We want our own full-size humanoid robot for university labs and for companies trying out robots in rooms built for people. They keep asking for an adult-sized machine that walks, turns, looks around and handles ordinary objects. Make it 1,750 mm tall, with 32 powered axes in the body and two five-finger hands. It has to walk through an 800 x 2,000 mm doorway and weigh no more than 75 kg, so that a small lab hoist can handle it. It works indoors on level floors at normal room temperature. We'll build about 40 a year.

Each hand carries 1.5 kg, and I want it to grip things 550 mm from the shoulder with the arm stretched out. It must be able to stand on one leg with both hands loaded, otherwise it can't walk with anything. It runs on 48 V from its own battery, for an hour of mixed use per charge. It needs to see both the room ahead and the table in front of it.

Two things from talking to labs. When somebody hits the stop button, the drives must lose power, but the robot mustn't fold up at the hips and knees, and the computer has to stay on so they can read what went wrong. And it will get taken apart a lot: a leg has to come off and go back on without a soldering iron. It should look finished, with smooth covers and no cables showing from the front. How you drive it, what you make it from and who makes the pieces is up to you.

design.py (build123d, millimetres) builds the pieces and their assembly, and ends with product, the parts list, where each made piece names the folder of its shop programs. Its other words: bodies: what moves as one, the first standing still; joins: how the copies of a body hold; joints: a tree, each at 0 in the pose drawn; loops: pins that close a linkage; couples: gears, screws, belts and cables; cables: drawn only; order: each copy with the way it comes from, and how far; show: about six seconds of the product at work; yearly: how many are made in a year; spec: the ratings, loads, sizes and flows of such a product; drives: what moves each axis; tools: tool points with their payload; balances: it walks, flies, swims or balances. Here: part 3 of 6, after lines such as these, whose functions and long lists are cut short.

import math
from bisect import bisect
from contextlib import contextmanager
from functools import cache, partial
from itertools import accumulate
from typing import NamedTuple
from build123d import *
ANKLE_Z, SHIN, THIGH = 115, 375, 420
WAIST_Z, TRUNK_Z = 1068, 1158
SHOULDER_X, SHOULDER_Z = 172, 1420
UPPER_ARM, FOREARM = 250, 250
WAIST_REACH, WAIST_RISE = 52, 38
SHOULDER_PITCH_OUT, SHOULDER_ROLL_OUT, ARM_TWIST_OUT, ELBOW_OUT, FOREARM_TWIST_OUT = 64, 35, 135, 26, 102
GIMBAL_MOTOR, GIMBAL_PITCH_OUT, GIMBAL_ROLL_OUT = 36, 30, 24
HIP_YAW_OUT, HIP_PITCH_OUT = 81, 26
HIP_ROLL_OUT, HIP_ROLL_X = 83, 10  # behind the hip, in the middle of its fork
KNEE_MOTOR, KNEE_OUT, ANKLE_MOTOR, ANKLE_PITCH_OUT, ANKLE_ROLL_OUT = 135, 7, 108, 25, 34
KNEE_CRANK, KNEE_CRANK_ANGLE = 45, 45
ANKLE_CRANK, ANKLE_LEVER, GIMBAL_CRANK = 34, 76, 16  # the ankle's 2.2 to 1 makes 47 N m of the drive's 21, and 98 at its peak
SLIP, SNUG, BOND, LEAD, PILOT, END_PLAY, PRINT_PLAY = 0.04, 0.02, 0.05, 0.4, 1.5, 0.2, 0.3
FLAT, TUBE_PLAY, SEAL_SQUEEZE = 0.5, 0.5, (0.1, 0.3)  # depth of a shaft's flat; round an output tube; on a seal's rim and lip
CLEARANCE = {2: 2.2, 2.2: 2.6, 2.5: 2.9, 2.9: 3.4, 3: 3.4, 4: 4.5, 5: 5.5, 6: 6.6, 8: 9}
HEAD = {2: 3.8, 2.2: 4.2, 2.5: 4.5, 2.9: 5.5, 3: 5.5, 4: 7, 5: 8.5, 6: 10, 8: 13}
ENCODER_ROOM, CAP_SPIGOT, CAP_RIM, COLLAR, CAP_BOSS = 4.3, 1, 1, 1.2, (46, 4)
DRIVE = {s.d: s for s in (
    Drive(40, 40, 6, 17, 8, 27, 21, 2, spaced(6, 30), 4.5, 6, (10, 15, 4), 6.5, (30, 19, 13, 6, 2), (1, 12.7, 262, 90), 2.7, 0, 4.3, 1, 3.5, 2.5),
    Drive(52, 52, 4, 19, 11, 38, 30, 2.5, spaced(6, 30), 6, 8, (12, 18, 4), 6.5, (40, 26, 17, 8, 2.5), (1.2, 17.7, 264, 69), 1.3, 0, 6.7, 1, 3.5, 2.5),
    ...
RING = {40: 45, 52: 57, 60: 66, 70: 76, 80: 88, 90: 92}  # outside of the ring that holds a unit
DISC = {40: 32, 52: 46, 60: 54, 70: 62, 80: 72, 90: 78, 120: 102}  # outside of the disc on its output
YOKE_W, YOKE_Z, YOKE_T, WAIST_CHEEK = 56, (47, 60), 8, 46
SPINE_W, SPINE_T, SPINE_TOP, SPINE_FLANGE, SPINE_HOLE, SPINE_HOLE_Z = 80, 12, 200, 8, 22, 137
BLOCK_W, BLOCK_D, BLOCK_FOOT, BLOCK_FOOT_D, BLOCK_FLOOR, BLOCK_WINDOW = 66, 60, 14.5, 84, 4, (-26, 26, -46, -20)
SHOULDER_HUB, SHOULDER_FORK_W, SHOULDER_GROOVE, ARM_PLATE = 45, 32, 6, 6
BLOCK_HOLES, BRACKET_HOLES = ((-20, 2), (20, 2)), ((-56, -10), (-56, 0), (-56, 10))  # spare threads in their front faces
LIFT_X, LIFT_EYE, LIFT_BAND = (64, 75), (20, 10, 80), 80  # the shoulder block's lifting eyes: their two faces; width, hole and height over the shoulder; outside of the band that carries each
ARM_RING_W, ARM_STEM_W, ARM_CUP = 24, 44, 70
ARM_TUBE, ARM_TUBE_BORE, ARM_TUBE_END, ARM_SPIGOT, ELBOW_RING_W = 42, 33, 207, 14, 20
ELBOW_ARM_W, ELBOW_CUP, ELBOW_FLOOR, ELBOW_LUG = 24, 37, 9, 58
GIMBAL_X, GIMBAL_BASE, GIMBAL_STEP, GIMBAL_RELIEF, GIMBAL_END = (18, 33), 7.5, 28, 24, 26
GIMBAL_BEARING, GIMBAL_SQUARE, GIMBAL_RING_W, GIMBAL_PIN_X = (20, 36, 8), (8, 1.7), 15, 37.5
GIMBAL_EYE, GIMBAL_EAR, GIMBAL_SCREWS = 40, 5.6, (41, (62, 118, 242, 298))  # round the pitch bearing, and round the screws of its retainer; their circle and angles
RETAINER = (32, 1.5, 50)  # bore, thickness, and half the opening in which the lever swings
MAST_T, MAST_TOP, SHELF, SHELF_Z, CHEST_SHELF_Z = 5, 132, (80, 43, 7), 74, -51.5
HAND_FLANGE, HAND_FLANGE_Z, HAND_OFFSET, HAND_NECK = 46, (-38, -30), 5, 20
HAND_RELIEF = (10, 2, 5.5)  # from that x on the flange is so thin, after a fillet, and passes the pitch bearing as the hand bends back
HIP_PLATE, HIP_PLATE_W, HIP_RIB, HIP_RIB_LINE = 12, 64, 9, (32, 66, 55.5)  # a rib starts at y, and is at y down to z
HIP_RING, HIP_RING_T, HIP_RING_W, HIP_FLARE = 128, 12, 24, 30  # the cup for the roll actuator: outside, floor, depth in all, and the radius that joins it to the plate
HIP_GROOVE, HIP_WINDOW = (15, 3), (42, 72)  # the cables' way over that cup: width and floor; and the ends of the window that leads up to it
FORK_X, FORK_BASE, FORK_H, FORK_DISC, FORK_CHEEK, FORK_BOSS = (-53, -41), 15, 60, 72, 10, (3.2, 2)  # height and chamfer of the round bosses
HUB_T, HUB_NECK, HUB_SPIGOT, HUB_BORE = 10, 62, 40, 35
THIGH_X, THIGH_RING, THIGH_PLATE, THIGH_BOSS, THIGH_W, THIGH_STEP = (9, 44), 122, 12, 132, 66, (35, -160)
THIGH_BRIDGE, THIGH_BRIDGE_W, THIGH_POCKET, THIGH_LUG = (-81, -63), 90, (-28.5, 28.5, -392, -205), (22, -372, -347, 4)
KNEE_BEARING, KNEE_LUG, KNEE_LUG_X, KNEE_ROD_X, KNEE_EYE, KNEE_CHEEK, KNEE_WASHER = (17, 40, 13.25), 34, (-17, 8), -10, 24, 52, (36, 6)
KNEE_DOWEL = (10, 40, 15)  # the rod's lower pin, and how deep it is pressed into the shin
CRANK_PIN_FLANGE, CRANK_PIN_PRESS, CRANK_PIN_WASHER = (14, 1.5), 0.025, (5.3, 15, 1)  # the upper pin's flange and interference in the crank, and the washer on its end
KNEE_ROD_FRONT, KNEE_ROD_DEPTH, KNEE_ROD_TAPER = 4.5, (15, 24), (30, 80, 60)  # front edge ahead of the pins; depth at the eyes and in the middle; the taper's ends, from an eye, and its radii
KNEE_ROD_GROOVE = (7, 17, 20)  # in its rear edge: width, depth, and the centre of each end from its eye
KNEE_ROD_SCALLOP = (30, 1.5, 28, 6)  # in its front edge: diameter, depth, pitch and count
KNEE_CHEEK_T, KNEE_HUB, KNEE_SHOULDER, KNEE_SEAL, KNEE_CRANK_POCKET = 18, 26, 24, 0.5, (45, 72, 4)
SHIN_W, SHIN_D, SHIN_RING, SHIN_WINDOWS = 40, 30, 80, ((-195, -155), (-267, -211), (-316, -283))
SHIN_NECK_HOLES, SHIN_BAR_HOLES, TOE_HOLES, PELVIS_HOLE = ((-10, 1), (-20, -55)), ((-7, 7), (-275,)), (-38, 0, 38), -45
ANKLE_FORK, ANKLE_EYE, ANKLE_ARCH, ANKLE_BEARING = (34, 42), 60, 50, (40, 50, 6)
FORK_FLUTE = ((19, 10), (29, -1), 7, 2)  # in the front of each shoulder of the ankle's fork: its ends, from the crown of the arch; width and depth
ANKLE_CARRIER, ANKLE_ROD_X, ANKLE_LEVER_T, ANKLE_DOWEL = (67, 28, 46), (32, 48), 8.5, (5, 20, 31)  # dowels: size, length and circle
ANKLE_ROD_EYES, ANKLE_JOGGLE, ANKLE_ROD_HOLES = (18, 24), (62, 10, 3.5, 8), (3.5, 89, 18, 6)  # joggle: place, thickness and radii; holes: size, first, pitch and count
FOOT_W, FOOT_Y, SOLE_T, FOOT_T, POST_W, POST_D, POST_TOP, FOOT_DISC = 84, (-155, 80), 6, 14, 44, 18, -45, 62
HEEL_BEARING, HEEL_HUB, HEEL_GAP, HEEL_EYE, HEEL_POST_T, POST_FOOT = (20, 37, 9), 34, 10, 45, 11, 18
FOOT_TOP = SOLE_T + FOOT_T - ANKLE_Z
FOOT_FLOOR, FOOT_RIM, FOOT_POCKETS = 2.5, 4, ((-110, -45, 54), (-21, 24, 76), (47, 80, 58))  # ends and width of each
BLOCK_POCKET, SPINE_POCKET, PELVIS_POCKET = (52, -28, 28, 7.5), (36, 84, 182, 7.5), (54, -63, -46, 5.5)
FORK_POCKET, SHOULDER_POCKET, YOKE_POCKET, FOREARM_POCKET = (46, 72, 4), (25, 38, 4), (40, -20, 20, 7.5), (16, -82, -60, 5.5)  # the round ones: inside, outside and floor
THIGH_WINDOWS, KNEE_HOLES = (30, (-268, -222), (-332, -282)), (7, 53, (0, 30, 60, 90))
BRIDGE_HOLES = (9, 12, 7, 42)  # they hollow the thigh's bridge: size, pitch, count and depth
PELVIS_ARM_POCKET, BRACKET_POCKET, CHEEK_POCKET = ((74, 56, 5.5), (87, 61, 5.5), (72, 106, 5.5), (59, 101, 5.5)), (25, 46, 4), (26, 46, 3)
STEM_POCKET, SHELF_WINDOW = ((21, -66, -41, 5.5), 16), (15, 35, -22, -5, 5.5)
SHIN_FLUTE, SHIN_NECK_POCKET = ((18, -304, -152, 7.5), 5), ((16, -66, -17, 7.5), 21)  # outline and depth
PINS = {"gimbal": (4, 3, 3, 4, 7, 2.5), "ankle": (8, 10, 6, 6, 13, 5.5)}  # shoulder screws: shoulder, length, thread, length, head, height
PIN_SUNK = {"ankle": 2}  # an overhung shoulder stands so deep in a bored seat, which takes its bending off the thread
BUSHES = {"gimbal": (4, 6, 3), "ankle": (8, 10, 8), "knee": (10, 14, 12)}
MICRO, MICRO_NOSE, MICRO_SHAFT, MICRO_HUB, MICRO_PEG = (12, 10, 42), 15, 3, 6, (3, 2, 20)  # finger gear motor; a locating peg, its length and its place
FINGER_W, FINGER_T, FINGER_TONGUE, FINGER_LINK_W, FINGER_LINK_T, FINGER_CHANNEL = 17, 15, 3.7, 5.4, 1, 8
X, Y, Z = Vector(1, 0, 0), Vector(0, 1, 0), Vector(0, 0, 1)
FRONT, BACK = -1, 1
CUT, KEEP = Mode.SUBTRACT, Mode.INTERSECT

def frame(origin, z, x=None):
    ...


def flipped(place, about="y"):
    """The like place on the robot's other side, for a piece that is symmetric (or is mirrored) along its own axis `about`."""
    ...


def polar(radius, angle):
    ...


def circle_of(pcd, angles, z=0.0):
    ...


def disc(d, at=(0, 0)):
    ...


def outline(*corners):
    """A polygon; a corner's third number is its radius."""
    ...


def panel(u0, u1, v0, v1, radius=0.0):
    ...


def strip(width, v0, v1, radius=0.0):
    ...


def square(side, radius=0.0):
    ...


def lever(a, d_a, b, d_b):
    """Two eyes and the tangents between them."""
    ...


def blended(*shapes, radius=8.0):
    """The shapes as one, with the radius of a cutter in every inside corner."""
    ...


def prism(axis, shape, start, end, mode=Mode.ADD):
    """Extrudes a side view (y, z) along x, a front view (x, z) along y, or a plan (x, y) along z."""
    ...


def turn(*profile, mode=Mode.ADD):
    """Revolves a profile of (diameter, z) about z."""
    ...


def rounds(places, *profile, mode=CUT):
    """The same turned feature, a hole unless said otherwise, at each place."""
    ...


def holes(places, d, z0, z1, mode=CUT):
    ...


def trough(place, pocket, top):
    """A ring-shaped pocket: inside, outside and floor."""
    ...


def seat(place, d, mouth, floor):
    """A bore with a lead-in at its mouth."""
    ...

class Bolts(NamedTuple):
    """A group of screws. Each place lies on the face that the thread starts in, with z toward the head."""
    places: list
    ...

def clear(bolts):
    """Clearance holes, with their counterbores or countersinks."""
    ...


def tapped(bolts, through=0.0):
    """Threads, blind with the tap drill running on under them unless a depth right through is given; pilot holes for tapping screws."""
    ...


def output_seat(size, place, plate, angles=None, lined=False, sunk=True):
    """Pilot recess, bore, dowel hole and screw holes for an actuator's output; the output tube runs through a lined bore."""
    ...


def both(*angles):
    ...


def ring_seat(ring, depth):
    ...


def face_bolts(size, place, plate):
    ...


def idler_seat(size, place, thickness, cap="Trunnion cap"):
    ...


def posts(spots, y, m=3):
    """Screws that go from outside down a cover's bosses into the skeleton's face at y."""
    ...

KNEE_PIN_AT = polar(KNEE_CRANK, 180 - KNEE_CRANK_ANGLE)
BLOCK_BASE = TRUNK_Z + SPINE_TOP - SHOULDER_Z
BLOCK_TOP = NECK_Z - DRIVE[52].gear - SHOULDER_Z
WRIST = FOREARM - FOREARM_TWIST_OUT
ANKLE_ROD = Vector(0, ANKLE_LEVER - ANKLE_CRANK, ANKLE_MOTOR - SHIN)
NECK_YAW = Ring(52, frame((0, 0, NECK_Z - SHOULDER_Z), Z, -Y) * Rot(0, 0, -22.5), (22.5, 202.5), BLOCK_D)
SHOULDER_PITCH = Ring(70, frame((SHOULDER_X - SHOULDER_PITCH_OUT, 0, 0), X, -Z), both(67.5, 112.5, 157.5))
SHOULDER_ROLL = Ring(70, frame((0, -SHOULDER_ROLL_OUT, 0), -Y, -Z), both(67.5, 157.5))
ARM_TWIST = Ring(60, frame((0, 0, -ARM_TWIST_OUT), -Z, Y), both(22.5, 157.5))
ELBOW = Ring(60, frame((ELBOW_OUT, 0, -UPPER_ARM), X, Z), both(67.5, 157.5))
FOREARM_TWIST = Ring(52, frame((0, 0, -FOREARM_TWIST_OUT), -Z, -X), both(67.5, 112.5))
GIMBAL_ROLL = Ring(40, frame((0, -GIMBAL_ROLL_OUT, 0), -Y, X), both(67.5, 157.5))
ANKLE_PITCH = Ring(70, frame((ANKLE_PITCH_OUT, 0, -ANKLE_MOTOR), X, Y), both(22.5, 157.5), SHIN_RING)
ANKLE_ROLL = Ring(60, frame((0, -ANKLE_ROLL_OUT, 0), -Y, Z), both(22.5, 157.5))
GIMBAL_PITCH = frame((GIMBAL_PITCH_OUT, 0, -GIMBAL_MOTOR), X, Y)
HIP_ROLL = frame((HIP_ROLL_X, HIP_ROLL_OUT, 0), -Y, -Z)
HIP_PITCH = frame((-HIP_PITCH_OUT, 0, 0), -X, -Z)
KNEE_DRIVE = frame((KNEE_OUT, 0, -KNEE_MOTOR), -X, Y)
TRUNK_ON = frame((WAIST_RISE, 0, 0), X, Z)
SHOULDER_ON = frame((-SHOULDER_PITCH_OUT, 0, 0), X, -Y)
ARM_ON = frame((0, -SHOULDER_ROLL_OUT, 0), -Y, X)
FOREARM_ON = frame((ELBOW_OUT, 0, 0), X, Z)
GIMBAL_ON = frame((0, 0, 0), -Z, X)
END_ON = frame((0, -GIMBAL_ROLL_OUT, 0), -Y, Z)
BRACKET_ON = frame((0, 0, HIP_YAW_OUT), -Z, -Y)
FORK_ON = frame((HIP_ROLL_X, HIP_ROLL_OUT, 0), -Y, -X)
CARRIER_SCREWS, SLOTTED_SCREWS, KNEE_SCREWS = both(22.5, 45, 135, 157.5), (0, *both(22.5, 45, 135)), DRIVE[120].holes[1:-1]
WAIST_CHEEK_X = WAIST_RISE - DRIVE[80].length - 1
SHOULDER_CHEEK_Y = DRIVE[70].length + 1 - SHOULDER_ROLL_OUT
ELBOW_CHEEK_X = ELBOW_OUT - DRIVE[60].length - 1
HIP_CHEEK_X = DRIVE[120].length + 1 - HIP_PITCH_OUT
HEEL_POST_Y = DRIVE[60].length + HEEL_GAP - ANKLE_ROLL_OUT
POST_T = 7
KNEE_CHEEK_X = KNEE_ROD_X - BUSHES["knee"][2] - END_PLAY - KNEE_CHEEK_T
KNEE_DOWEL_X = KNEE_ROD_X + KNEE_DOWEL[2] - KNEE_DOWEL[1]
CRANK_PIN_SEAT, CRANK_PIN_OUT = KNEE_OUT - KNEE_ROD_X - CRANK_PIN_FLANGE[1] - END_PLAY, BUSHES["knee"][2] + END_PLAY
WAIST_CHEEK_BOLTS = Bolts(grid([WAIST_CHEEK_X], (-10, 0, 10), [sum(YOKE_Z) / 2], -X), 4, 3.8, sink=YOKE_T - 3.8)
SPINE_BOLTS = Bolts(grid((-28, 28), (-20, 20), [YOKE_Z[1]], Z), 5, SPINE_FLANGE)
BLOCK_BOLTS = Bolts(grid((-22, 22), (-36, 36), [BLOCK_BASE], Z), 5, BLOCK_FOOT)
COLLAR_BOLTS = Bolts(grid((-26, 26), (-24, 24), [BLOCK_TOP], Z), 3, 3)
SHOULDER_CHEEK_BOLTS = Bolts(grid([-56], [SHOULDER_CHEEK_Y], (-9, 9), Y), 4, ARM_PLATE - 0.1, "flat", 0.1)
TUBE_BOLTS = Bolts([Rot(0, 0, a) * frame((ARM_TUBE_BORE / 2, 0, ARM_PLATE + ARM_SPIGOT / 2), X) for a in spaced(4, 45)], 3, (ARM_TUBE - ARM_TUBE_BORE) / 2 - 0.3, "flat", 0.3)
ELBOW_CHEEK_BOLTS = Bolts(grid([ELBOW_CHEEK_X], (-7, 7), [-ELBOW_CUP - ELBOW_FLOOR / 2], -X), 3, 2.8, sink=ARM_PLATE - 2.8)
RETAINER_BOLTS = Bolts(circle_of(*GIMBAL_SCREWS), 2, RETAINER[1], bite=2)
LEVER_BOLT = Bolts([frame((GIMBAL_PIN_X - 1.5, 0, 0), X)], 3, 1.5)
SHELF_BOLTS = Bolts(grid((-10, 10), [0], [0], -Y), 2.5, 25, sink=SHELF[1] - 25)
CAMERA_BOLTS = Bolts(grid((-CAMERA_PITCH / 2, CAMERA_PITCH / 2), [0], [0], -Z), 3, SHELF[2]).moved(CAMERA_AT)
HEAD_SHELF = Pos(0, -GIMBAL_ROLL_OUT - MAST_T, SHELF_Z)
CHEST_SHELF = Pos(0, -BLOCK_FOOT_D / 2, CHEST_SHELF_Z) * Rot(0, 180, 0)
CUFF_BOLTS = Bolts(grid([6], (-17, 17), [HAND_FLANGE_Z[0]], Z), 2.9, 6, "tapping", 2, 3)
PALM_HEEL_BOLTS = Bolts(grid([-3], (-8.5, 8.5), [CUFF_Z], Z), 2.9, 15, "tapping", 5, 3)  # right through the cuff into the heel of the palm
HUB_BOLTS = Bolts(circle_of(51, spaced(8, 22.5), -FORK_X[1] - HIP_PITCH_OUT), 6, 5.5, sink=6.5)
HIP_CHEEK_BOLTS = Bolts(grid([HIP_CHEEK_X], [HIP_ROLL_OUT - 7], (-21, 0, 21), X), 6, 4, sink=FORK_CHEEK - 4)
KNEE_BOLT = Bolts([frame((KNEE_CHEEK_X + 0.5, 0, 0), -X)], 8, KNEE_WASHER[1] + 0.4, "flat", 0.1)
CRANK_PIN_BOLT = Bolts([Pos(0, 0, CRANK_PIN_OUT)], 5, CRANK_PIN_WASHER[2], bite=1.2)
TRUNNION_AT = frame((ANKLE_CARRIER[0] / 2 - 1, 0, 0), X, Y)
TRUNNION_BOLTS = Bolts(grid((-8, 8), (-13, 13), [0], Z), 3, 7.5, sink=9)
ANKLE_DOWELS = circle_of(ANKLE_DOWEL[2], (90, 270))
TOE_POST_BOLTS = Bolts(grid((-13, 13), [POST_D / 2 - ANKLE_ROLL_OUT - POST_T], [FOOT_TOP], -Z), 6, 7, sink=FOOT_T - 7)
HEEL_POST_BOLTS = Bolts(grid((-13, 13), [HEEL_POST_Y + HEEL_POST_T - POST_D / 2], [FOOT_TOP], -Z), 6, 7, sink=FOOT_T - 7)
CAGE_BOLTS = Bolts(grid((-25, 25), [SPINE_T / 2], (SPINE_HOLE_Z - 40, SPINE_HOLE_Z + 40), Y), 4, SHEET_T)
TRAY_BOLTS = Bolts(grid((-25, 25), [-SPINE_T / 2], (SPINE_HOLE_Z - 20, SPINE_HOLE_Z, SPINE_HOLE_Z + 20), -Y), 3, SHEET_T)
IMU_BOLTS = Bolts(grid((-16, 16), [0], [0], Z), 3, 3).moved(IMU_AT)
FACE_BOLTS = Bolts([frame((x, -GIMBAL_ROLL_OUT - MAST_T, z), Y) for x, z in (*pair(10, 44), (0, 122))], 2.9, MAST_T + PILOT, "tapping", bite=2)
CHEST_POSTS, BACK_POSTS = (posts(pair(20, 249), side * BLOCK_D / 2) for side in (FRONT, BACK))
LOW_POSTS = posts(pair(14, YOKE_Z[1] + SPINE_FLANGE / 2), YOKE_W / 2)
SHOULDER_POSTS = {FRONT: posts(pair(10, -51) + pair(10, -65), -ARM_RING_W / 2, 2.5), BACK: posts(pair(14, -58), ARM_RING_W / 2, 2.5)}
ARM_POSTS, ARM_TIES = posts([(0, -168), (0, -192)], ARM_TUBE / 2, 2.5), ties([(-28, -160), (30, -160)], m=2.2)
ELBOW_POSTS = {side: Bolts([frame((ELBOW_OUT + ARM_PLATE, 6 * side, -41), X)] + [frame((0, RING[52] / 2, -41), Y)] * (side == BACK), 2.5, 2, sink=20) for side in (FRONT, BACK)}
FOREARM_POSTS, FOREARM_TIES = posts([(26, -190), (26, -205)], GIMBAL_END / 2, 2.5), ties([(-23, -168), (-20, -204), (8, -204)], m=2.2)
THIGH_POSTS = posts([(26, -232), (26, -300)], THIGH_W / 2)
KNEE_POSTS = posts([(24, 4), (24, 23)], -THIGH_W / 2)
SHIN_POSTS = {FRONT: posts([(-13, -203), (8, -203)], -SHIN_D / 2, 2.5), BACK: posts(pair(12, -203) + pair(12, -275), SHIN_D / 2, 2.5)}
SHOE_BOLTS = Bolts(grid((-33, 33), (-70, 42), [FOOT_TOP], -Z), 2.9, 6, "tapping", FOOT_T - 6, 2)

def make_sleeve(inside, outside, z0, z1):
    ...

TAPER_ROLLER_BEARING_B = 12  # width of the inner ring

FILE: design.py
def make_waist_yoke():
    inner, outer = WAIST_RISE - PILOT, WAIST_RISE + YOKE_T
    with BuildPart() as yoke:
        prism("x", blended(disc(DISC[80]), strip(YOKE_W, 0, YOKE_Z[1])), inner, outer)
        prism("x", strip(YOKE_W, *YOKE_Z), WAIST_CHEEK_X, outer)
        output_seat(80, TRUNK_ON, YOKE_T, lined=True)
        prism("z", strip(*YOKE_POCKET), YOKE_Z[0] + 3, YOKE_Z[1], CUT)
        tapped(WAIST_CHEEK_BOLTS)
        tapped(IMU_BOLTS)
        tapped(SPINE_BOLTS, YOKE_Z[1] - YOKE_Z[0] + 3)
    return yoke.part


def make_waist_cheek():
    with BuildPart() as cheek:
        prism("x", blended(disc(WAIST_CHEEK), strip(34, 0, YOKE_Z[1], 3)), WAIST_CHEEK_X - YOKE_T, WAIST_CHEEK_X)
        idler_seat(80, TRUNK_ON, YOKE_T)
        clear(WAIST_CHEEK_BOLTS)
    return cheek.part

def make_spine():
    low, high = YOKE_Z[1], SPINE_TOP
    with BuildPart() as spine:
        prism("x", blended(strip(YOKE_W, low, low + SPINE_FLANGE), strip(SPINE_T, low, high), strip(BLOCK_FOOT_D, high - SPINE_FLANGE, high), radius=7.5), -SPINE_W / 2, SPINE_W / 2)
        prism("y", disc(SPINE_HOLE, (0, SPINE_HOLE_Z)), -SPINE_T, SPINE_T, CUT)
        prism("y", strip(*SPINE_POCKET), 3 - SPINE_T / 2, SPINE_T / 2, CUT)
        clear(SPINE_BOLTS)
        holes(SPINE_BOLTS.places, 10, high - low - SPINE_FLANGE, high - low)  # lets the driver through to them
        tapped(BLOCK_BOLTS.moved(Pos(0, 0, SHOULDER_Z - TRUNK_Z)), SPINE_FLANGE)
        tapped(CAGE_BOLTS, SPINE_T)
        tapped(TRAY_BOLTS, SPINE_T)
        tapped(LOW_POSTS)
    return spine.part


def make_shoulder_block():
    s, side = DRIVE[70], BLOCK_W / 2
    mouth = SHOULDER_X - SHOULDER_PITCH_OUT - s.gear
    with BuildPart() as block:
        prism("x", strip(BLOCK_D, BLOCK_BASE, BLOCK_TOP), 0, side)
        prism("x", strip(BLOCK_FOOT_D, BLOCK_BASE, BLOCK_BASE + BLOCK_FOOT), 0, side)
        prism("x", disc(RING[70]), side, mouth)
        eye, hole, high = LIFT_EYE
        prism("x", blended(disc(LIFT_BAND), lever((0, 0), eye, (0, high), eye), radius=20), *LIFT_X)
        prism("x", disc(hole, (0, high)), *LIFT_X, CUT)
        ring_seat(SHOULDER_PITCH, mouth - side - BLOCK_FLOOR)
        prism("x", strip(19, -s.socket - 10, 10, 7.2), DRIVE[52].case / 2 - 6, side + BLOCK_FLOOR, CUT)  # cable way
        mirror(about=Plane.YZ)
        prism("y", panel(*BLOCK_WINDOW, 10.5), -BLOCK_D, BLOCK_D, CUT)
        prism("z", strip(*BLOCK_POCKET), BLOCK_BASE, BLOCK_WINDOW[2] + 10.5, CUT)
        ring_seat(NECK_YAW, DRIVE[52].length - DRIVE[52].gear + 1)
        prism("z", disc(38), BLOCK_WINDOW[3] - 3, 0, CUT)
        clear(BLOCK_BOLTS)
        tapped(COLLAR_BOLTS)
        tapped(posts(BLOCK_HOLES, -BLOCK_D / 2))
        tapped(SHELF_BOLTS.moved(CHEST_SHELF))
        for bolts in (CHEST_POSTS, BACK_POSTS):
            tapped(bolts.moved(Pos(0, 0, TRUNK_Z - SHOULDER_Z)))
    return block.part


# ================================================================ the two-axis gimbal of neck and wrists
def gimbal_eye():
    return disc(GIMBAL_EYE), *[disc(GIMBAL_EAR, tuple(p.position)[:2]) for p in RETAINER_BOLTS.places]


def make_bearing_retainer():
    """Clamps the pitch bearing's outer ring against the lip of its seat."""
    bore, thick, opening = RETAINER
    with BuildPart() as retainer:
        prism("z", blended(*gimbal_eye(), radius=3.2), 0, thick)
        prism("z", disc(bore), 0, thick, CUT)
        prism("z", outline((0, 0), polar(GIMBAL_EYE, -opening), polar(GIMBAL_EYE, opening)), 0, thick, CUT)
        clear(RETAINER_BOLTS)
    return retainer.part


def make_gimbal_plate(reach):
    """Turns on a size 52 output, carries the pitch actuator, and has the pitch bearing at its end."""
    inner, outer = GIMBAL_X
    half, end, (_, race, width) = DISC[52] / 2, GIMBAL_END / 2, GIMBAL_BEARING
    side = [(half, PILOT), (half, -GIMBAL_MOTOR - 16, 10), *([(end, -GIMBAL_MOTOR - 32, 10), (end, -reach)] if reach == WRIST else [(GIMBAL_EYE / 2 - 2, -reach)])]
    with BuildPart() as plate:
        prism("z", blended(disc(DISC[52]), panel(0, outer, -half, half)), -GIMBAL_BASE, PILOT)
        prism("x", blended(outline(*side, *[(-p[0], *p[1:]) for p in side[::-1]]), *[Pos(0, -reach) * shape for shape in gimbal_eye()], radius=3.2), inner, outer)
        prism("x", strip(60, -reach - GIMBAL_EYE, max(-reach, -GIMBAL_MOTOR - 102) + 27), 0, GIMBAL_RELIEF, CUT)  # room for the roll actuator
        prism("x", strip(60, -GIMBAL_MOTOR - 18, -GIMBAL_MOTOR + 18), GIMBAL_STEP, outer, CUT)  # room for the crank
        output_seat(52, GIMBAL_ON, GIMBAL_BASE, lined=True, sunk=False)
        seat(GIMBAL_PITCH, DRIVE[40].d, inner - GIMBAL_PITCH_OUT, -DRIVE[40].nose)
        holes([GIMBAL_PITCH], DRIVE[40].out + 1, -DRIVE[40].nose, 0)
        clear(GIMBAL_FACE)
        pivot = frame((0, 0, -reach), X)
        seat(pivot, race + SNUG, outer, outer - width)
        holes([pivot], RETAINER[0], inner, outer)
        tapped(RETAINER_BOLTS.moved(pivot * Pos(0, 0, outer)))
        if reach == WRIST:
            prism("x", strip(*FOREARM_POCKET), inner, outer - 3, CUT)
            for turned in (0, 180):
                tapped(FOREARM_POSTS.moved(Pos(FOREARM_POSTS.places[0].position.X, 0, FOREARM_TWIST_OUT) * Rot(0, 0, turned) * Pos(-FOREARM_POSTS.places[0].position.X, 0, 0)))
    return plate.part


GIMBAL_FACE = face_bolts(40, GIMBAL_PITCH, GIMBAL_STEP - GIMBAL_PITCH_OUT + DRIVE[40].nose)
GIMBAL_CRANK_T = GIMBAL_PIN_X - GIMBAL_PITCH_OUT


def pin_seat(place, pin, thickness):
    """The thread of a shoulder screw, under the seat for its shoulder; the place lies on the face that the rod runs on."""
    d, _, m, *_ = PINS[pin]
    holes([place], m, -thickness, 0)
    if pin in PIN_SUNK:
        seat(place, d, 0, -PIN_SUNK[pin])


def make_crank(size, radius, plate, pin):
    """A disc on an actuator's output, with a lobe for the rod's pin."""
    knee = pin == "knee"
    with BuildPart() as crank:
        prism("z", lever((0, 0), DISC[size], (radius, 0), KNEE_EYE if knee else 3 * PINS[pin][2]), -PILOT, plate)
        output_seat(size, Pos(), plate, KNEE_SCREWS if knee else None, lined=knee)
        if knee:
            holes([Pos(radius, 0, 0)], CRANK_PIN_FLANGE[0] + 1, -PILOT, plate - CRANK_PIN_SEAT)
            seat(Pos(radius, 0, plate), BUSHES[pin][0], -CRANK_PIN_SEAT, 0)
            trough(Pos(), KNEE_CRANK_POCKET, plate)
        else:
            pin_seat(Pos(radius, 0, plate), pin, plate + PILOT)
    return crank.part


def make_crank_pin():
    """The knee rod's upper pin. It is pressed through the crank from behind, and the actuator's output shuts its flange in; z = 0 is the face that the rod runs on."""
    d, (flange, thick) = BUSHES["knee"][0], CRANK_PIN_FLANGE
    tight, journal, back = d + CRANK_PIN_PRESS, d - SNUG, -CRANK_PIN_SEAT - thick
    with BuildPart() as pin:
        turn((0, back), (flange, back), (flange, -CRANK_PIN_SEAT), (tight, -CRANK_PIN_SEAT), (tight, -LEAD), (journal, 0), (journal, CRANK_PIN_OUT - LEAD), (journal - 2 * LEAD, CRANK_PIN_OUT), (0, CRANK_PIN_OUT))
        tapped(CRANK_PIN_BOLT)
    return pin.part


def make_rod(length, eye, shank, pin):
    """A flat link with a bush at each end; it lies along -y."""
    _, outside, width = BUSHES[pin]
    low, high = END_PLAY / 2 + 0.2, END_PLAY / 2 + width - 0.2
    with BuildPart() as rod:
        prism("z", blended(disc(eye), disc(eye, (0, -length)), strip(shank, -length, 0)), low, high)
        for y in (0, -length):
            seat(Pos(0, y, 0), outside, high, low)
    return rod.part


def make_knee_rod():
    """A channel, deepest in the middle against buckling and slim where it passes the shin's lug; it lies along -y, with its front toward +x."""
    (_, outside, width), (slim, deep), (start, full, radius), (groove, sunk, end) = BUSHES["knee"], KNEE_ROD_DEPTH, KNEE_ROD_TAPER, KNEE_ROD_GROOVE
    length, front, low, high = THIGH - KNEE_MOTOR, KNEE_ROD_FRONT, END_PLAY / 2 + 0.2, END_PLAY / 2 + width - 0.2
    (scallop, bite, pitch, count), middle = KNEE_ROD_SCALLOP, (low + high) / 2
    half = [(front, 0, 0), (front - slim, 0, 0), (front - slim, -start, radius), (front - deep, -full, radius)]
    shank = outline(*half, *[(x, -length - y, r) for x, y, r in half[::-1]])
    with BuildPart() as rod:
        prism("z", blended(disc(KNEE_EYE), disc(KNEE_EYE, (0, -length)), shank), low, high)
        prism("x", lever((-end, middle), groove, (end - length, middle), groove), front - deep, front - deep + sunk, CUT)
        for y in (0, -length):
            seat(Pos(0, y, 0), outside, high, low)
        holes([Pos(front + scallop / 2 - bite, pitch * (k - (count - 1) / 2) - length / 2, 0) for k in range(count)], scallop, low, high)
    return rod.part


def make_gimbal_ring():
    """Holds the roll actuator, and turns on a stub with a square end."""
    front, root = DRIVE[40].gear - GIMBAL_ROLL_OUT, DRIVE[40].d / 2 + COLLAR + 0.5
    (journal, _, width), (side, corner), axle = GIMBAL_BEARING, GIMBAL_SQUARE, frame((0, 0, 0), X)
    with BuildPart() as ring:
        prism("y", blended(disc(RING[40]), panel(0, GIMBAL_RELIEF - 0.5, -12, 12), radius=3.2), front, front + GIMBAL_RING_W)
        holes([axle], journal + 3, root, GIMBAL_X[1] - width, Mode.ADD)
        holes([axle], journal - SNUG, root, GIMBAL_X[1] - END_PLAY, Mode.ADD)
        prism("x", square(side - SLIP, corner), 0, GIMBAL_PIN_X - LEVER_BOLT.grip - END_PLAY)
        ring_seat(GIMBAL_ROLL, GIMBAL_RING_W)
        tapped(LEVER_BOLT)
    return ring.part


def make_gimbal_lever():
    with BuildPart() as arm:
        prism("x", lever((0, 0), 17, (GIMBAL_CRANK, 0), 9), GIMBAL_X[1] + 0.5, GIMBAL_PIN_X)
        prism("x", disc(GIMBAL_BEARING[0] + 2), GIMBAL_X[1], GIMBAL_PIN_X)
        prism("x", square(*GIMBAL_SQUARE), 0, GIMBAL_PIN_X - LEVER_BOLT.grip, CUT)
        clear(LEVER_BOLT)
        prism("x", disc(PINS["gimbal"][2], (GIMBAL_CRANK, 0)), 0, GIMBAL_PIN_X, CUT)
    return arm.part


def make_head_mast():
    with BuildPart() as mast:
        prism("y", blended(disc(DISC[40]), strip(DISC[40], 0, MAST_TOP)), -GIMBAL_ROLL_OUT - MAST_T, PILOT - GIMBAL_ROLL_OUT)
        output_seat(40, END_ON, MAST_T)
        tapped(SHELF_BOLTS.moved(HEAD_SHELF), MAST_T + PILOT)
        clear(FACE_BOLTS)
    return mast.part


def make_camera_shelf():
    width, depth, high = SHELF
    with BuildPart() as shelf:
        prism("z", strip(width, -depth, 0, 4), -high / 2, high / 2)
        prism("z", panel(*SHELF_WINDOW), -high, high, CUT)
        prism("z", Rot(0, 180, 0) * panel(*SHELF_WINDOW), -high, high, CUT)
        clear(SHELF_BOLTS)
        clear(CAMERA_BOLTS)
    return shelf.part


# ================================================================ arm
SHOULDER_HUB_T = SHOULDER_PITCH_OUT - SHOULDER_HUB


def make_shoulder_bracket():
    half, front, root = SHOULDER_FORK_W / 2, -SHOULDER_ROLL_OUT - ARM_PLATE, -SHOULDER_PITCH_OUT - PILOT
    with BuildPart() as bracket:
        prism("x", blended(disc(DISC[70]), panel(front, SHOULDER_CHEEK_Y, -half, half), radius=6), root, -SHOULDER_HUB)
        prism("y", blended(disc(DISC[70]), panel(root, 0, -half, half)), front, PILOT - SHOULDER_ROLL_OUT)
        output_seat(70, SHOULDER_ON, SHOULDER_HUB_T, lined=True)
        trough(SHOULDER_ON, SHOULDER_POCKET, SHOULDER_HUB_T)
        output_seat(70, ARM_ON, ARM_PLATE, DRIVE[70].holes)
        tapped(posts(BRACKET_HOLES, front))
        tapped(SHOULDER_CHEEK_BOLTS)
        for angle in (-67.5, -112.5):  # a cable groove for the left arm and one for the right
            prism("x", Rot(0, 0, angle) * strip(8, 0, 50), -SHOULDER_HUB - SHOULDER_GROOVE, -SHOULDER_HUB, CUT)
    return bracket.part


def make_shoulder_cheek():
    with BuildPart() as cheek:
        prism("y", blended(disc(38), panel(-SHOULDER_PITCH_OUT - PILOT, 0, -SHOULDER_FORK_W / 2, SHOULDER_FORK_W / 2)), SHOULDER_CHEEK_Y, SHOULDER_CHEEK_Y + ARM_PLATE)
        idler_seat(70, ARM_ON, ARM_PLATE)
        clear(SHOULDER_CHEEK_BOLTS)
    return cheek.part


def make_shoulder_ring():
    """Holds the roll actuator in a ring and the twist actuator in a cup."""
    s = DRIVE[60]
    with BuildPart() as link:
        prism("y", blended(disc(RING[70]), strip(ARM_STEM_W, -ARM_CUP, 0), strip(ARM_STEM_W + 14, -ARM_CUP - 2, -ARM_CUP), radius=6), -ARM_RING_W / 2, ARM_RING_W / 2)
        prism("z", disc(RING[60]), s.gear - ARM_TWIST_OUT, -ARM_CUP)
        ring_seat(SHOULDER_ROLL, ARM_RING_W)
        ring_seat(ARM_TWIST, s.length - s.gear + 4)
        prism("z", strip(18, ARM_RING_W / 2 + 1, s.socket + 7, 5.5), -ARM_CUP - 6, -ARM_CUP, CUT)  # the plug stands in this window
        prism("z", strip(12, -8, s.socket, 5.5), -ARM_CUP - 6, -ARM_CUP - 2, CUT)  # and the cable runs on from it to the bore
        prism("y", strip(*STEM_POCKET[0]), ARM_RING_W / 2 - STEM_POCKET[1], ARM_RING_W / 2, CUT)
        for bolts in SHOULDER_POSTS.values():
            tapped(bolts)
    return link.part


def make_twist_hub():
    top, spigot, bore = ARM_PLATE + ARM_SPIGOT, ARM_TUBE_BORE - SLIP, DRIVE[60].tube + TUBE_PLAY
    with BuildPart() as hub:
        turn((bore, -PILOT), (DISC[60], -PILOT), (DISC[60], ARM_PLATE - 1), (DISC[60] - 2, ARM_PLATE), (spigot, ARM_PLATE), (spigot, top - LEAD), (spigot - 2 * LEAD, top), (bore, top))
        output_seat(60, Pos(), ARM_PLATE, lined=True)
        tapped(TUBE_BOLTS, 11)
    return hub.part


def make_upper_arm():
    top, ring_x = -ARM_TWIST_OUT - ARM_PLATE, ELBOW_OUT - DRIVE[60].gear
    with BuildPart() as arm:
        prism("z", disc(ARM_TUBE), -ARM_TUBE_END, top)
        prism("x", blended(disc(RING[60], (0, -UPPER_ARM)), strip(22, -UPPER_ARM, -ARM_TUBE_END), strip(30, -ARM_TUBE_END, 2 - ARM_TUBE_END), radius=3.5), ring_x - ELBOW_RING_W, ring_x)
        seat(Pos(), ARM_TUBE_BORE, top, 6 - ARM_TUBE_END)
        ring_seat(ELBOW, ELBOW_RING_W)
        clear(TUBE_BOLTS.moved(ARM_TWIST.place))
        prism("x", strip(16, -8 - ARM_TUBE_END, top - 30, 6), -ARM_TUBE, ring_x - ELBOW_RING_W, CUT)  # the cable leaves by this window
        for turned in (0, 180):
            tapped(ARM_POSTS.moved(Rot(0, 0, turned)), 6)
    return arm.part


def make_elbow_bracket():
    s, half, outer = DRIVE[52], ELBOW_ARM_W / 2, ELBOW_OUT + ARM_PLATE
    with BuildPart() as bracket:
        prism("z", disc(RING[52]), s.gear - FOREARM_TWIST_OUT, -ELBOW_CUP)
        prism("z", blended(disc(RING[52]), panel(ELBOW_CHEEK_X, outer, -half, half), radius=5.5), -ELBOW_LUG, -ELBOW_CUP)
        prism("x", blended(disc(DISC[60]), strip(ELBOW_ARM_W, -ELBOW_CUP - 1, 0)), ELBOW_OUT - PILOT, outer)
        output_seat(60, FOREARM_ON, ARM_PLATE)
        ring_seat(FOREARM_TWIST, FOREARM_TWIST_OUT - s.gear - ELBOW_CUP - ELBOW_FLOOR)
        prism("z", panel(-s.socket - 7, 6, -7.5, 7.5, 5.5), -ELBOW_CUP - ELBOW_FLOOR, -ELBOW_CUP, CUT)  # cable way
        tapped(ELBOW_CHEEK_BOLTS)
        tapped(ELBOW_POSTS[BACK]._replace(places=[q for p in ELBOW_POSTS[BACK].places for q in (p, Rot(0, 0, 180) * flipped(p))]))
    return bracket.part


def make_elbow_cheek():
    with BuildPart() as cheek:
        prism("x", blended(disc(32), strip(ELBOW_ARM_W, -ELBOW_CUP - ELBOW_FLOOR, 0, 3)), ELBOW_CHEEK_X - ARM_PLATE, ELBOW_CHEEK_X)
        idler_seat(60, FOREARM_ON, ARM_PLATE)
        clear(ELBOW_CHEEK_BOLTS)
        prism("x", strip(8, 1 - ELBOW_CUP, -19, 3.5), ELBOW_CHEEK_X - ARM_PLATE, ELBOW_CHEEK_X, CUT)  # cable way
    return cheek.part


@cache
def make_hand_bracket():
    front, (low, top), (step, thin, corner) = -GIMBAL_ROLL_OUT - MAST_T, HAND_FLANGE_Z, HAND_RELIEF
    with BuildPart() as bracket:
        prism("y", blended(disc(DISC[40] + 4), strip(HAND_NECK, low, 0)), front, PILOT - GIMBAL_ROLL_OUT)
        prism("z", blended(disc(HAND_FLANGE, (HAND_OFFSET, 0)), strip(HAND_NECK, front, 0), radius=6), low, top)
        prism("y", outline((step, top), (step, low + thin, corner), (HAND_FLANGE, low + thin), (HAND_FLANGE, top)), front, -front, CUT)
        output_seat(40, END_ON, MAST_T)
        clear(CUFF_BOLTS)
        clear(PALM_HEEL_BOLTS)
        prism("z", disc(12, (HAND_OFFSET, 0)), *HAND_FLANGE_Z, CUT)
    return bracket.part


# ================================================================ leg
ROLL_FACE = face_bolts(120, HIP_ROLL, HIP_RING_T)


@cache
def make_hip_bracket():
    """Hangs on the yaw output, and holds the roll actuator by its face in a cup behind the hip. Two ribs make a channel of its plate"""
    s, (start, knee, low), (groove, floor) = DRIVE[120], HIP_RIB_LINE, HIP_GROOVE
    front, under, top = HIP_ROLL_OUT + s.nose - HIP_RING_T, HIP_YAW_OUT - HIP_PLATE, HIP_YAW_OUT + PILOT
    back = front + HIP_RING_W
    with BuildPart() as bracket:
        prism("x", outline((start, under), (knee, low, 40), (front, low), (front, under)), -HIP_PLATE_W / 2, HIP_PLATE_W / 2)
        prism("y", strip(HIP_PLATE_W - 2 * HIP_RIB, 0, under, 10.5), 0, front - 6, CUT)
        prism("z", blended(disc(DISC[90]), strip(HIP_PLATE_W, 0, back)), under, top)
        prism("y", blended(disc(HIP_RING, (HIP_ROLL_X, 0)), strip(HIP_PLATE_W, 0, top), radius=HIP_FLARE), front, back)
        output_seat(90, BRACKET_ON, HIP_PLATE, lined=True)
        trough(BRACKET_ON, BRACKET_POCKET, HIP_PLATE)
        holes([HIP_ROLL], s.out + 1.5, -s.nose, HIP_RING_T - s.nose)
        seat(HIP_ROLL, s.d, HIP_ROLL_OUT - back, -s.nose)
        clear(ROLL_FACE._replace(sink=HIP_ROLL_OUT))
        prism("z", strip(groove, *HIP_WINDOW, 6), under, top, CUT)
        prism("z", strip(groove, HIP_WINDOW[1] - 6, back), under + floor, top, CUT)
    return bracket.part


def fork_boss(x, way):
    high, edge = FORK_BOSS
    rounds([frame((x, 0, 0), way)], (0, -high), (FORK_DISC, -high), (FORK_DISC, -edge), (FORK_DISC - 2 * edge, 0), (0, 0), mode=Mode.ADD)


def make_hip_fork():
    front = HIP_ROLL_OUT - FORK_BASE
    with BuildPart() as fork:
        prism("y", blended(disc(DISC[120], (HIP_ROLL_X, 0)), panel(FORK_X[0], HIP_CHEEK_X, -FORK_H / 2, FORK_H / 2)), front, HIP_ROLL_OUT + PILOT)
        prism("x", blended(disc(FORK_DISC), panel(0, HIP_ROLL_OUT, -FORK_H / 2, FORK_H / 2)), FORK_X[0] + FORK_BOSS[0], FORK_X[1])
        fork_boss(FORK_X[0], -X)
        output_seat(120, FORK_ON, FORK_BASE, lined=True)
        trough(FORK_ON, FORK_POCKET, FORK_BASE)
        seat(frame((0, 0, 0), X), HUB_SPIGOT, FORK_X[1], FORK_X[1] - 2.5)
        prism("x", disc(HUB_BORE), *FORK_X, CUT)
        clear(HUB_BOLTS.moved(HIP_PITCH))
        tapped(HIP_CHEEK_BOLTS)
    return fork.part


def make_hip_cheek():
    with BuildPart() as cheek:
        prism("x", blended(disc(FORK_DISC), panel(0, HIP_ROLL_OUT + PILOT, -FORK_H / 2, FORK_H / 2)), HIP_CHEEK_X, HIP_CHEEK_X + FORK_CHEEK - FORK_BOSS[0])
        fork_boss(HIP_CHEEK_X + FORK_CHEEK, X)
        idler_seat(120, HIP_PITCH, FORK_CHEEK)
        clear(HIP_CHEEK_BOLTS)
    return cheek.part


def make_hip_hub():
    face, bore, spigot = -FORK_X[1] - HIP_PITCH_OUT, HUB_BORE, HUB_SPIGOT - SLIP
    with BuildPart() as hub:
        turn((bore, -PILOT), (DISC[120], -PILOT), (DISC[120], HUB_T - 2), (DISC[120] - 4, HUB_T), (HUB_NECK, HUB_T), (HUB_NECK, face), (spigot, face), (spigot, face + 2 - LEAD), (spigot - 2 * LEAD, face + 2), (bore, face + 2))
        output_seat(120, Pos(), HUB_T)
        tapped(HUB_BOLTS, face)
    return hub.part


HIP_FACE = face_bolts(120, HIP_PITCH, THIGH_PLATE)
KNEE_FACE = face_bolts(120, KNEE_DRIVE, THIGH_PLATE)

def make_thigh():
    s, (inner, outer), (_, race, width) = DRIVE[120], THIGH_X, KNEE_BEARING
    ring_x, knee = s.nose - HIP_PITCH_OUT, frame((0, 0, -THIGH), X)
    with BuildSketch() as pocket:
        y0, y1, z0, z1 = THIGH_POCKET
        add(outline((y0, z0, 20), (y1, z0, 20), (y1, z1, 10), (y0, z1, 10)))
        with Locations(*[(way * THIGH_W / 2, p.position.Z) for p in THIGH_POSTS.places for way in (1, -1)]):
            Circle(10, mode=CUT)  # bosses for the cover's threads
        fillet(pocket.vertices().filter_by_position(Axis.Y, z0 + 21, z1 - 11), 7.5)
    with BuildPart() as thigh:
        prism("x", blended(disc(THIGH_RING), strip(THIGH_BRIDGE_W, THIGH_BRIDGE[0], 0), radius=12), ring_x - THIGH_PLATE, ring_x)
        prism("x", strip(THIGH_BRIDGE_W, *THIGH_BRIDGE), ring_x, inner)
        prism("x", blended(strip(THIGH_BRIDGE_W, -KNEE_MOTOR, THIGH_BRIDGE[1]), disc(THIGH_BOSS, (0, -KNEE_MOTOR)), strip(THIGH_W, -THIGH, -KNEE_MOTOR), disc(THIGH_W, (0, -THIGH)), radius=12), inner, outer)
        prism("x", strip(*THIGH_LUG), 0, inner)
        holes([HIP_PITCH, KNEE_DRIVE], s.out + 1.5, -s.nose, THIGH_PLATE - s.nose)
        seat(KNEE_DRIVE, s.d, KNEE_OUT - outer, -s.nose)
        prism("x", pocket.sketch, inner + 4, outer, CUT)
        prism("x", strip(2 * THIGH_BOSS, THIGH_STEP[1], 0), THIGH_STEP[0], outer, CUT)
        for ends in THIGH_WINDOWS[1:]:
            prism("x", strip(THIGH_WINDOWS[0], *ends, 12), inner, outer, CUT)
        d, pitch, count, deep = BRIDGE_HOLES
        holes([frame((ring_x - THIGH_PLATE, pitch * (k - count // 2), sum(THIGH_BRIDGE) / 2), X) for k in range(count)], d, 0, deep)
        d, pcd, angles = KNEE_HOLES
        holes([knee * Rot(0, 0, -90) * p for p in circle_of(pcd, set(both(*angles)))], d, inner, outer)
        seat(knee, race + BOND, inner, inner + KNEE_SEAL + width)
        seat(knee, race + BOND, outer, outer - KNEE_SEAL - width)
        holes([knee], race - 6, inner, outer)
        clear(HIP_FACE)
        clear(KNEE_FACE._replace(sink=outer))
        for bolts in (THIGH_POSTS, KNEE_POSTS.moved(Pos(0, 0, -THIGH))):  # in both edges, so that one piece serves either leg
            tapped(bolts._replace(places=[q for p in bolts.places for q in (p, Rot(0, 0, 180) * flipped(p))]))
    return thigh.part


def make_knee_pin():
    head, end, d = THIGH_X[1], KNEE_CHEEK_X + 0.5, KNEE_BEARING[0] - SNUG
    with BuildPart() as pin:
        turn((0, head + 3), (KNEE_SHOULDER - 2, head + 3), (KNEE_SHOULDER, head + 2), (KNEE_SHOULDER, head), (d, head), (d, end + 1), (d - 2, end), (0, end))
        tapped(KNEE_BOLT.moved(Rot(0, -90, 0)))
    return pin.part


def make_knee_spacer():
    """Its length, picked to suit, sets the play of the two taper bearings, which stand back to back."""
    return make_sleeve(KNEE_BEARING[0] + 0.5, KNEE_SHOULDER - 1, THIGH_X[0] + KNEE_SEAL + TAPER_ROLLER_BEARING_B, THIGH_X[1] - KNEE_SEAL - TAPER_ROLLER_BEARING_B)


def make_knee_washer():
    d, t = KNEE_WASHER
    hole, mouth = CLEARANCE[KNEE_BOLT.m], 2.24 * KNEE_BOLT.m + 2 * KNEE_BOLT.sink
    with BuildPart() as washer:
        turn((hole, 0), (d, 0), (d, t - 2), (d - 4, t), (mouth, t), (hole, t - (mouth - hole) / 2))
    return washer.part


def make_knee_cheek():
    """The second cheek of the knee lever, which shuts the rod and its pin in; z runs from its inner side toward the shin."""
    with BuildPart() as cheek:
        prism("z", lever((0, 0), KNEE_CHEEK, (KNEE_CRANK, 0), KNEE_EYE), 0, 11)
        prism("z", disc(KNEE_HUB), 0, KNEE_LUG_X[0] - KNEE_CHEEK_X)
        prism("z", disc(KNEE_EYE - 4, (KNEE_CRANK, 0)), 0, KNEE_CHEEK_T)
        trough(Pos(), CHEEK_POCKET, KNEE_CHEEK_T)
        seat(Pos(), KNEE_BEARING[0], KNEE_LUG_X[0] - KNEE_CHEEK_X, 0)
        seat(Pos(KNEE_CRANK, 0, 0), KNEE_DOWEL[0] + BOND, KNEE_CHEEK_T, KNEE_DOWEL_X - KNEE_CHEEK_X - 0.7)
    return cheek.part


@cache
def make_shin():
    s, half, (inside, outside), (_, race, width) = DRIVE[70], SHIN_W / 2, ANKLE_FORK, ANKLE_BEARING
    low, arch = -SHIN - ANKLE_EYE, ANKLE_ARCH - SHIN
    dowel_at, (pin, _, sunk) = frame((KNEE_ROD_X, *KNEE_PIN_AT), X), KNEE_DOWEL
    with BuildPart() as shin:
        prism("x", blended(lever((0, -SHIN), ANKLE_EYE, (0, arch + 10), SHIN_D - 2), strip(SHIN_D, arch, -ANKLE_MOTOR), disc(SHIN_RING, (0, -ANKLE_MOTOR)), radius=12), -outside, outside)
        flank = [(half, 0), (half, arch + 18, 12), (outside, arch - 6, 20), (outside, low)]
        prism("y", outline(*flank, *[(-p[0], *p[1:]) for p in flank[::-1]]), -SHIN_RING, SHIN_RING, KEEP)
        prism("y", outline((-inside, low), (inside, low), (inside, arch, 26), (-inside, arch, 26)), -SHIN_RING, SHIN_RING, CUT)
        prism("x", blended(disc(KNEE_LUG), strip(KNEE_LUG, -ANKLE_MOTOR, 0), disc(SHIN_RING, (0, -ANKLE_MOTOR)), radius=12), *KNEE_LUG_X)
        prism("x", blended(lever((0, 0), KNEE_LUG, KNEE_PIN_AT, KNEE_EYE), strip(KNEE_LUG, -40, 0), radius=12), KNEE_ROD_X, KNEE_LUG_X[1])
        prism("x", disc(KNEE_SHOULDER), 0, THIGH_X[0])
        for window in SHIN_WINDOWS:
            prism("y", strip(half, *window, 6), -SHIN_RING, SHIN_RING, CUT)
        for way in (1, -1):
            prism("x", strip(*SHIN_FLUTE[0]), way * (half - SHIN_FLUTE[1]), way * outside, CUT)
            (x0, z0), (x1, z1), wide, deep = FORK_FLUTE
            prism("y", lever((way * x0, arch + z0), wide, (way * x1, arch + z1), wide), -SHIN_RING, deep - SHIN_D / 2, CUT)
        prism("x", strip(*SHIN_NECK_POCKET[0]), KNEE_LUG_X[1] - SHIN_NECK_POCKET[1], THIGH_X[0], CUT)
        seat(frame((0, 0, 0), X), KNEE_BEARING[0], THIGH_X[0], KNEE_LUG_X[0])
        seat(dowel_at, pin, 0, sunk)
        rounds([dowel_at], (0, sunk), (pin, sunk), (pin / 2, sunk + 1.5), (pin / 2, SHIN_W), (0, SHIN_W))  # lets the air out and a punch in
        holes([ANKLE_PITCH.place], s.d + 2 * COLLAR + 1, -s.gear, 0)
        ring_seat(ANKLE_PITCH, SHIN_W)
        for way in (1, -1):
            seat(frame((0, 0, -SHIN), X * way), race + BOND, outside, outside - width)
        prism("x", disc(race - 2, (0, -SHIN)), -outside, outside, CUT)
        for bolts in (*SHIN_POSTS.values(), *(posts([(x, z) for x in xs for z in zs], -depth / 2, 2.5) for (xs, zs), depth in ((SHIN_NECK_HOLES, KNEE_LUG), (SHIN_BAR_HOLES, SHIN_D)))):
            tapped(bolts)
    return shin.part


def make_ankle_rod():
    """Joggled round the shin's fork; it lies along -y, and grows deeper toward the joggle, where it is bent most"""
    (_, outside, width), (place, thick, inner, outer), (d, first, pitch, count) = BUSHES["ankle"], ANKLE_JOGGLE, ANKLE_ROD_HOLES
    length, step, low, high = ANKLE_ROD.length, ANKLE_ROD_X[1] - ANKLE_ROD_X[0], END_PLAY / 2 + 0.2, END_PLAY / 2 + width - 0.2
    joggle, (top, bottom) = place - length, ANKLE_ROD_EYES
    with BuildPart() as rod:
        prism("z", lever((0, 0), top, (0, -length), bottom), low, high + step)
        prism("x", outline((top, low), (top, high), (joggle + thick, high, inner), (joggle + thick, high + step, outer), (-length - bottom, high + step), (-length - bottom, low + step),
                           (joggle, low + step, inner), (joggle, low, outer)), -bottom, bottom, KEEP)
        seat(Pos(), outside, high, low)
        seat(Pos(0, -length, step), outside, high, low)
        holes([frame((0, -first - pitch * k, (low + high) / 2), X) for k in range(count)], d, -bottom, bottom)
    return rod.part


def make_ankle_carrier():
    width, depth, high = ANKLE_CARRIER
    with BuildPart() as carrier:
        prism("y", blended(disc(RING[60]), strip(width, -high / 2, high / 2, 2), radius=6), -depth / 2, depth / 2)
        ring_seat(ANKLE_ROLL, depth)
        for turned in (0, 180):
            holes([Rot(0, 0, turned) * TRUNNION_AT], ANKLE_BEARING[0], 0, 2)
            tapped(TRUNNION_BOLTS.moved(Rot(0, 0, turned) * TRUNNION_AT), 9)
            for place in ANKLE_DOWELS:
                seat(Rot(0, 0, turned) * TRUNNION_AT * place, ANKLE_DOWEL[0], 0, -10)
    return carrier.part


def make_trunnion(with_lever):
    """Stub axle of the ankle carrier; the outer one has the lever for the rod, and turns the carrier by two dowels."""
    bore, reach, top = ANKLE_BEARING[0], ANKLE_FORK[1] - TRUNNION_AT.position.X, ANKLE_ROD_X[1] - TRUNNION_AT.position.X
    with BuildPart() as trunnion:
        if with_lever:
            prism("z", lever((0, 0), bore + 4, (ANKLE_LEVER, 0), 3 * PINS["ankle"][2]), top - ANKLE_LEVER_T, top)
            prism("z", disc(ANKLE_EYE + 8), 0, reach + 0.5, CUT)  # room for the shin's fork
            pin_seat(Pos(ANKLE_LEVER, 0, top), "ankle", ANKLE_LEVER_T)
        turn((0, 0), (bore - SNUG - 2 * LEAD, 0), (bore - SNUG, LEAD), (bore - SNUG, reach), (bore + 3, reach), (bore + 3, reach + 2), (0, reach + 2))
        clear(TRUNNION_BOLTS)
        for place in ANKLE_DOWELS * with_lever:
            seat(place, ANKLE_DOWEL[0], top, 0)
    return trunnion.part


def foot_post(eye, y0, y1, base):
    prism("y", blended(disc(eye), strip(min(30, eye - 6), FOOT_TOP, 0), strip(POST_W, FOOT_TOP, POST_TOP), radius=6), y0, y1)
    prism("y", strip(POST_W, FOOT_TOP, FOOT_TOP + POST_FOOT), *base)


def make_toe_post():
    front = -ANKLE_ROLL_OUT - POST_T
    with BuildPart() as post:
        foot_post(FOOT_DISC, front, PILOT - ANKLE_ROLL_OUT, (front, front + POST_D))
        output_seat(60, ANKLE_ROLL.place, POST_T, DRIVE[60].holes)
        tapped(TOE_POST_BOLTS)
    return post.part


def make_heel_post():
    back = HEEL_POST_Y + HEEL_POST_T
    with BuildPart() as post:
        foot_post(HEEL_EYE, HEEL_POST_Y, back, (back - POST_D, back))
        idler_seat(60, ANKLE_ROLL.place, HEEL_POST_T, "Heel cap")
        prism("y", strip(POST_W - 20, FOOT_TOP + POST_FOOT + 2, POST_TOP - 6, 8), HEEL_POST_Y, back, CUT)  # window
        tapped(HEEL_POST_BOLTS)
    return post.part


def footprint(width):
    return lever((0, FOOT_Y[0] + FOOT_W / 2), width, (0, FOOT_Y[1] - FOOT_W / 2), width)


def make_foot_plate():
    (ball, arch, heel), wide = (strip(width, y0, y1, 7.5) for y0, y1, width in FOOT_POCKETS), FOOT_W - 2 * FOOT_RIM
    with BuildSketch() as pockets:
        add(heel)
        add(footprint(wide), mode=KEEP)
        add(arch)
        add(blended(ball, disc(wide, (0, FOOT_Y[0] + FOOT_W / 2 + FOOT_RIM))))
    with BuildPart() as plate:
        prism("z", footprint(FOOT_W), FOOT_TOP - FOOT_T, FOOT_TOP)
        prism("z", pockets.sketch, FOOT_TOP - FOOT_T + FOOT_FLOOR, FOOT_TOP, CUT)
        for bolts in (TOE_POST_BOLTS, HEEL_POST_BOLTS, SHOE_BOLTS):
            clear(bolts)
        tapped(Bolts([Pos(0, FOOT_Y[0] + FOOT_W / 2, FOOT_TOP - FOOT_T / 2) * Rot(0, 0, a) * frame((0, -FOOT_W / 2, 0), -Y) for a in TOE_HOLES], 3, 0, bite=1))
    return plate.part


def make_sole():
    with BuildPart() as sole:
        prism("z", footprint(FOOT_W - 4), 0, SOLE_T)
        for bolts in (TOE_POST_BOLTS, HEEL_POST_BOLTS, SHOE_BOLTS):  # their screws come out through the sole
            holes(bolts.moved(Pos(0, 0, ANKLE_Z)).places, HEAD[bolts.m] + 1.5, FOOT_T, FOOT_T + SOLE_T)
    return sole.part


# ================================================================ hand; a digit hangs along -z from its knuckle and bends about y toward -x
LINK_Y, CHEEK_Y = -MICRO[1] / 2, MICRO[1] / 2 + 0.3
LUG_Y = LINK_Y - FINGER_LINK_T - END_PLAY - PRINT_PLAY


def micro_outline(play=0.0):
    return blended(disc(MICRO_NOSE + play), strip(MICRO[0] + play, 0, MICRO[2] + play / 2), radius=1)


def make_finger_motor():
    with BuildPart() as case:
        prism("y", micro_outline(), -MICRO[1] / 2, MICRO[1] / 2)
        prism("y", disc(MICRO_SHAFT + 2 * SLIP), -3, MICRO[1], CUT)
        d, deep, z = MICRO_PEG
        for way in (1, -1):
            holes([frame((way * MICRO[0] / 2, 0, z), X * way)], d + PRINT_PLAY, -deep - PRINT_PLAY, 0)
    return case.part


def make_finger_motor_shaft():
    with BuildPart() as shaft:
        prism("y", disc(MICRO_SHAFT), -2.9, CHEEK_Y)
        prism("y", square(MICRO_HUB, 0.5), CHEEK_Y, FINGER_W / 2)
    return shaft.part
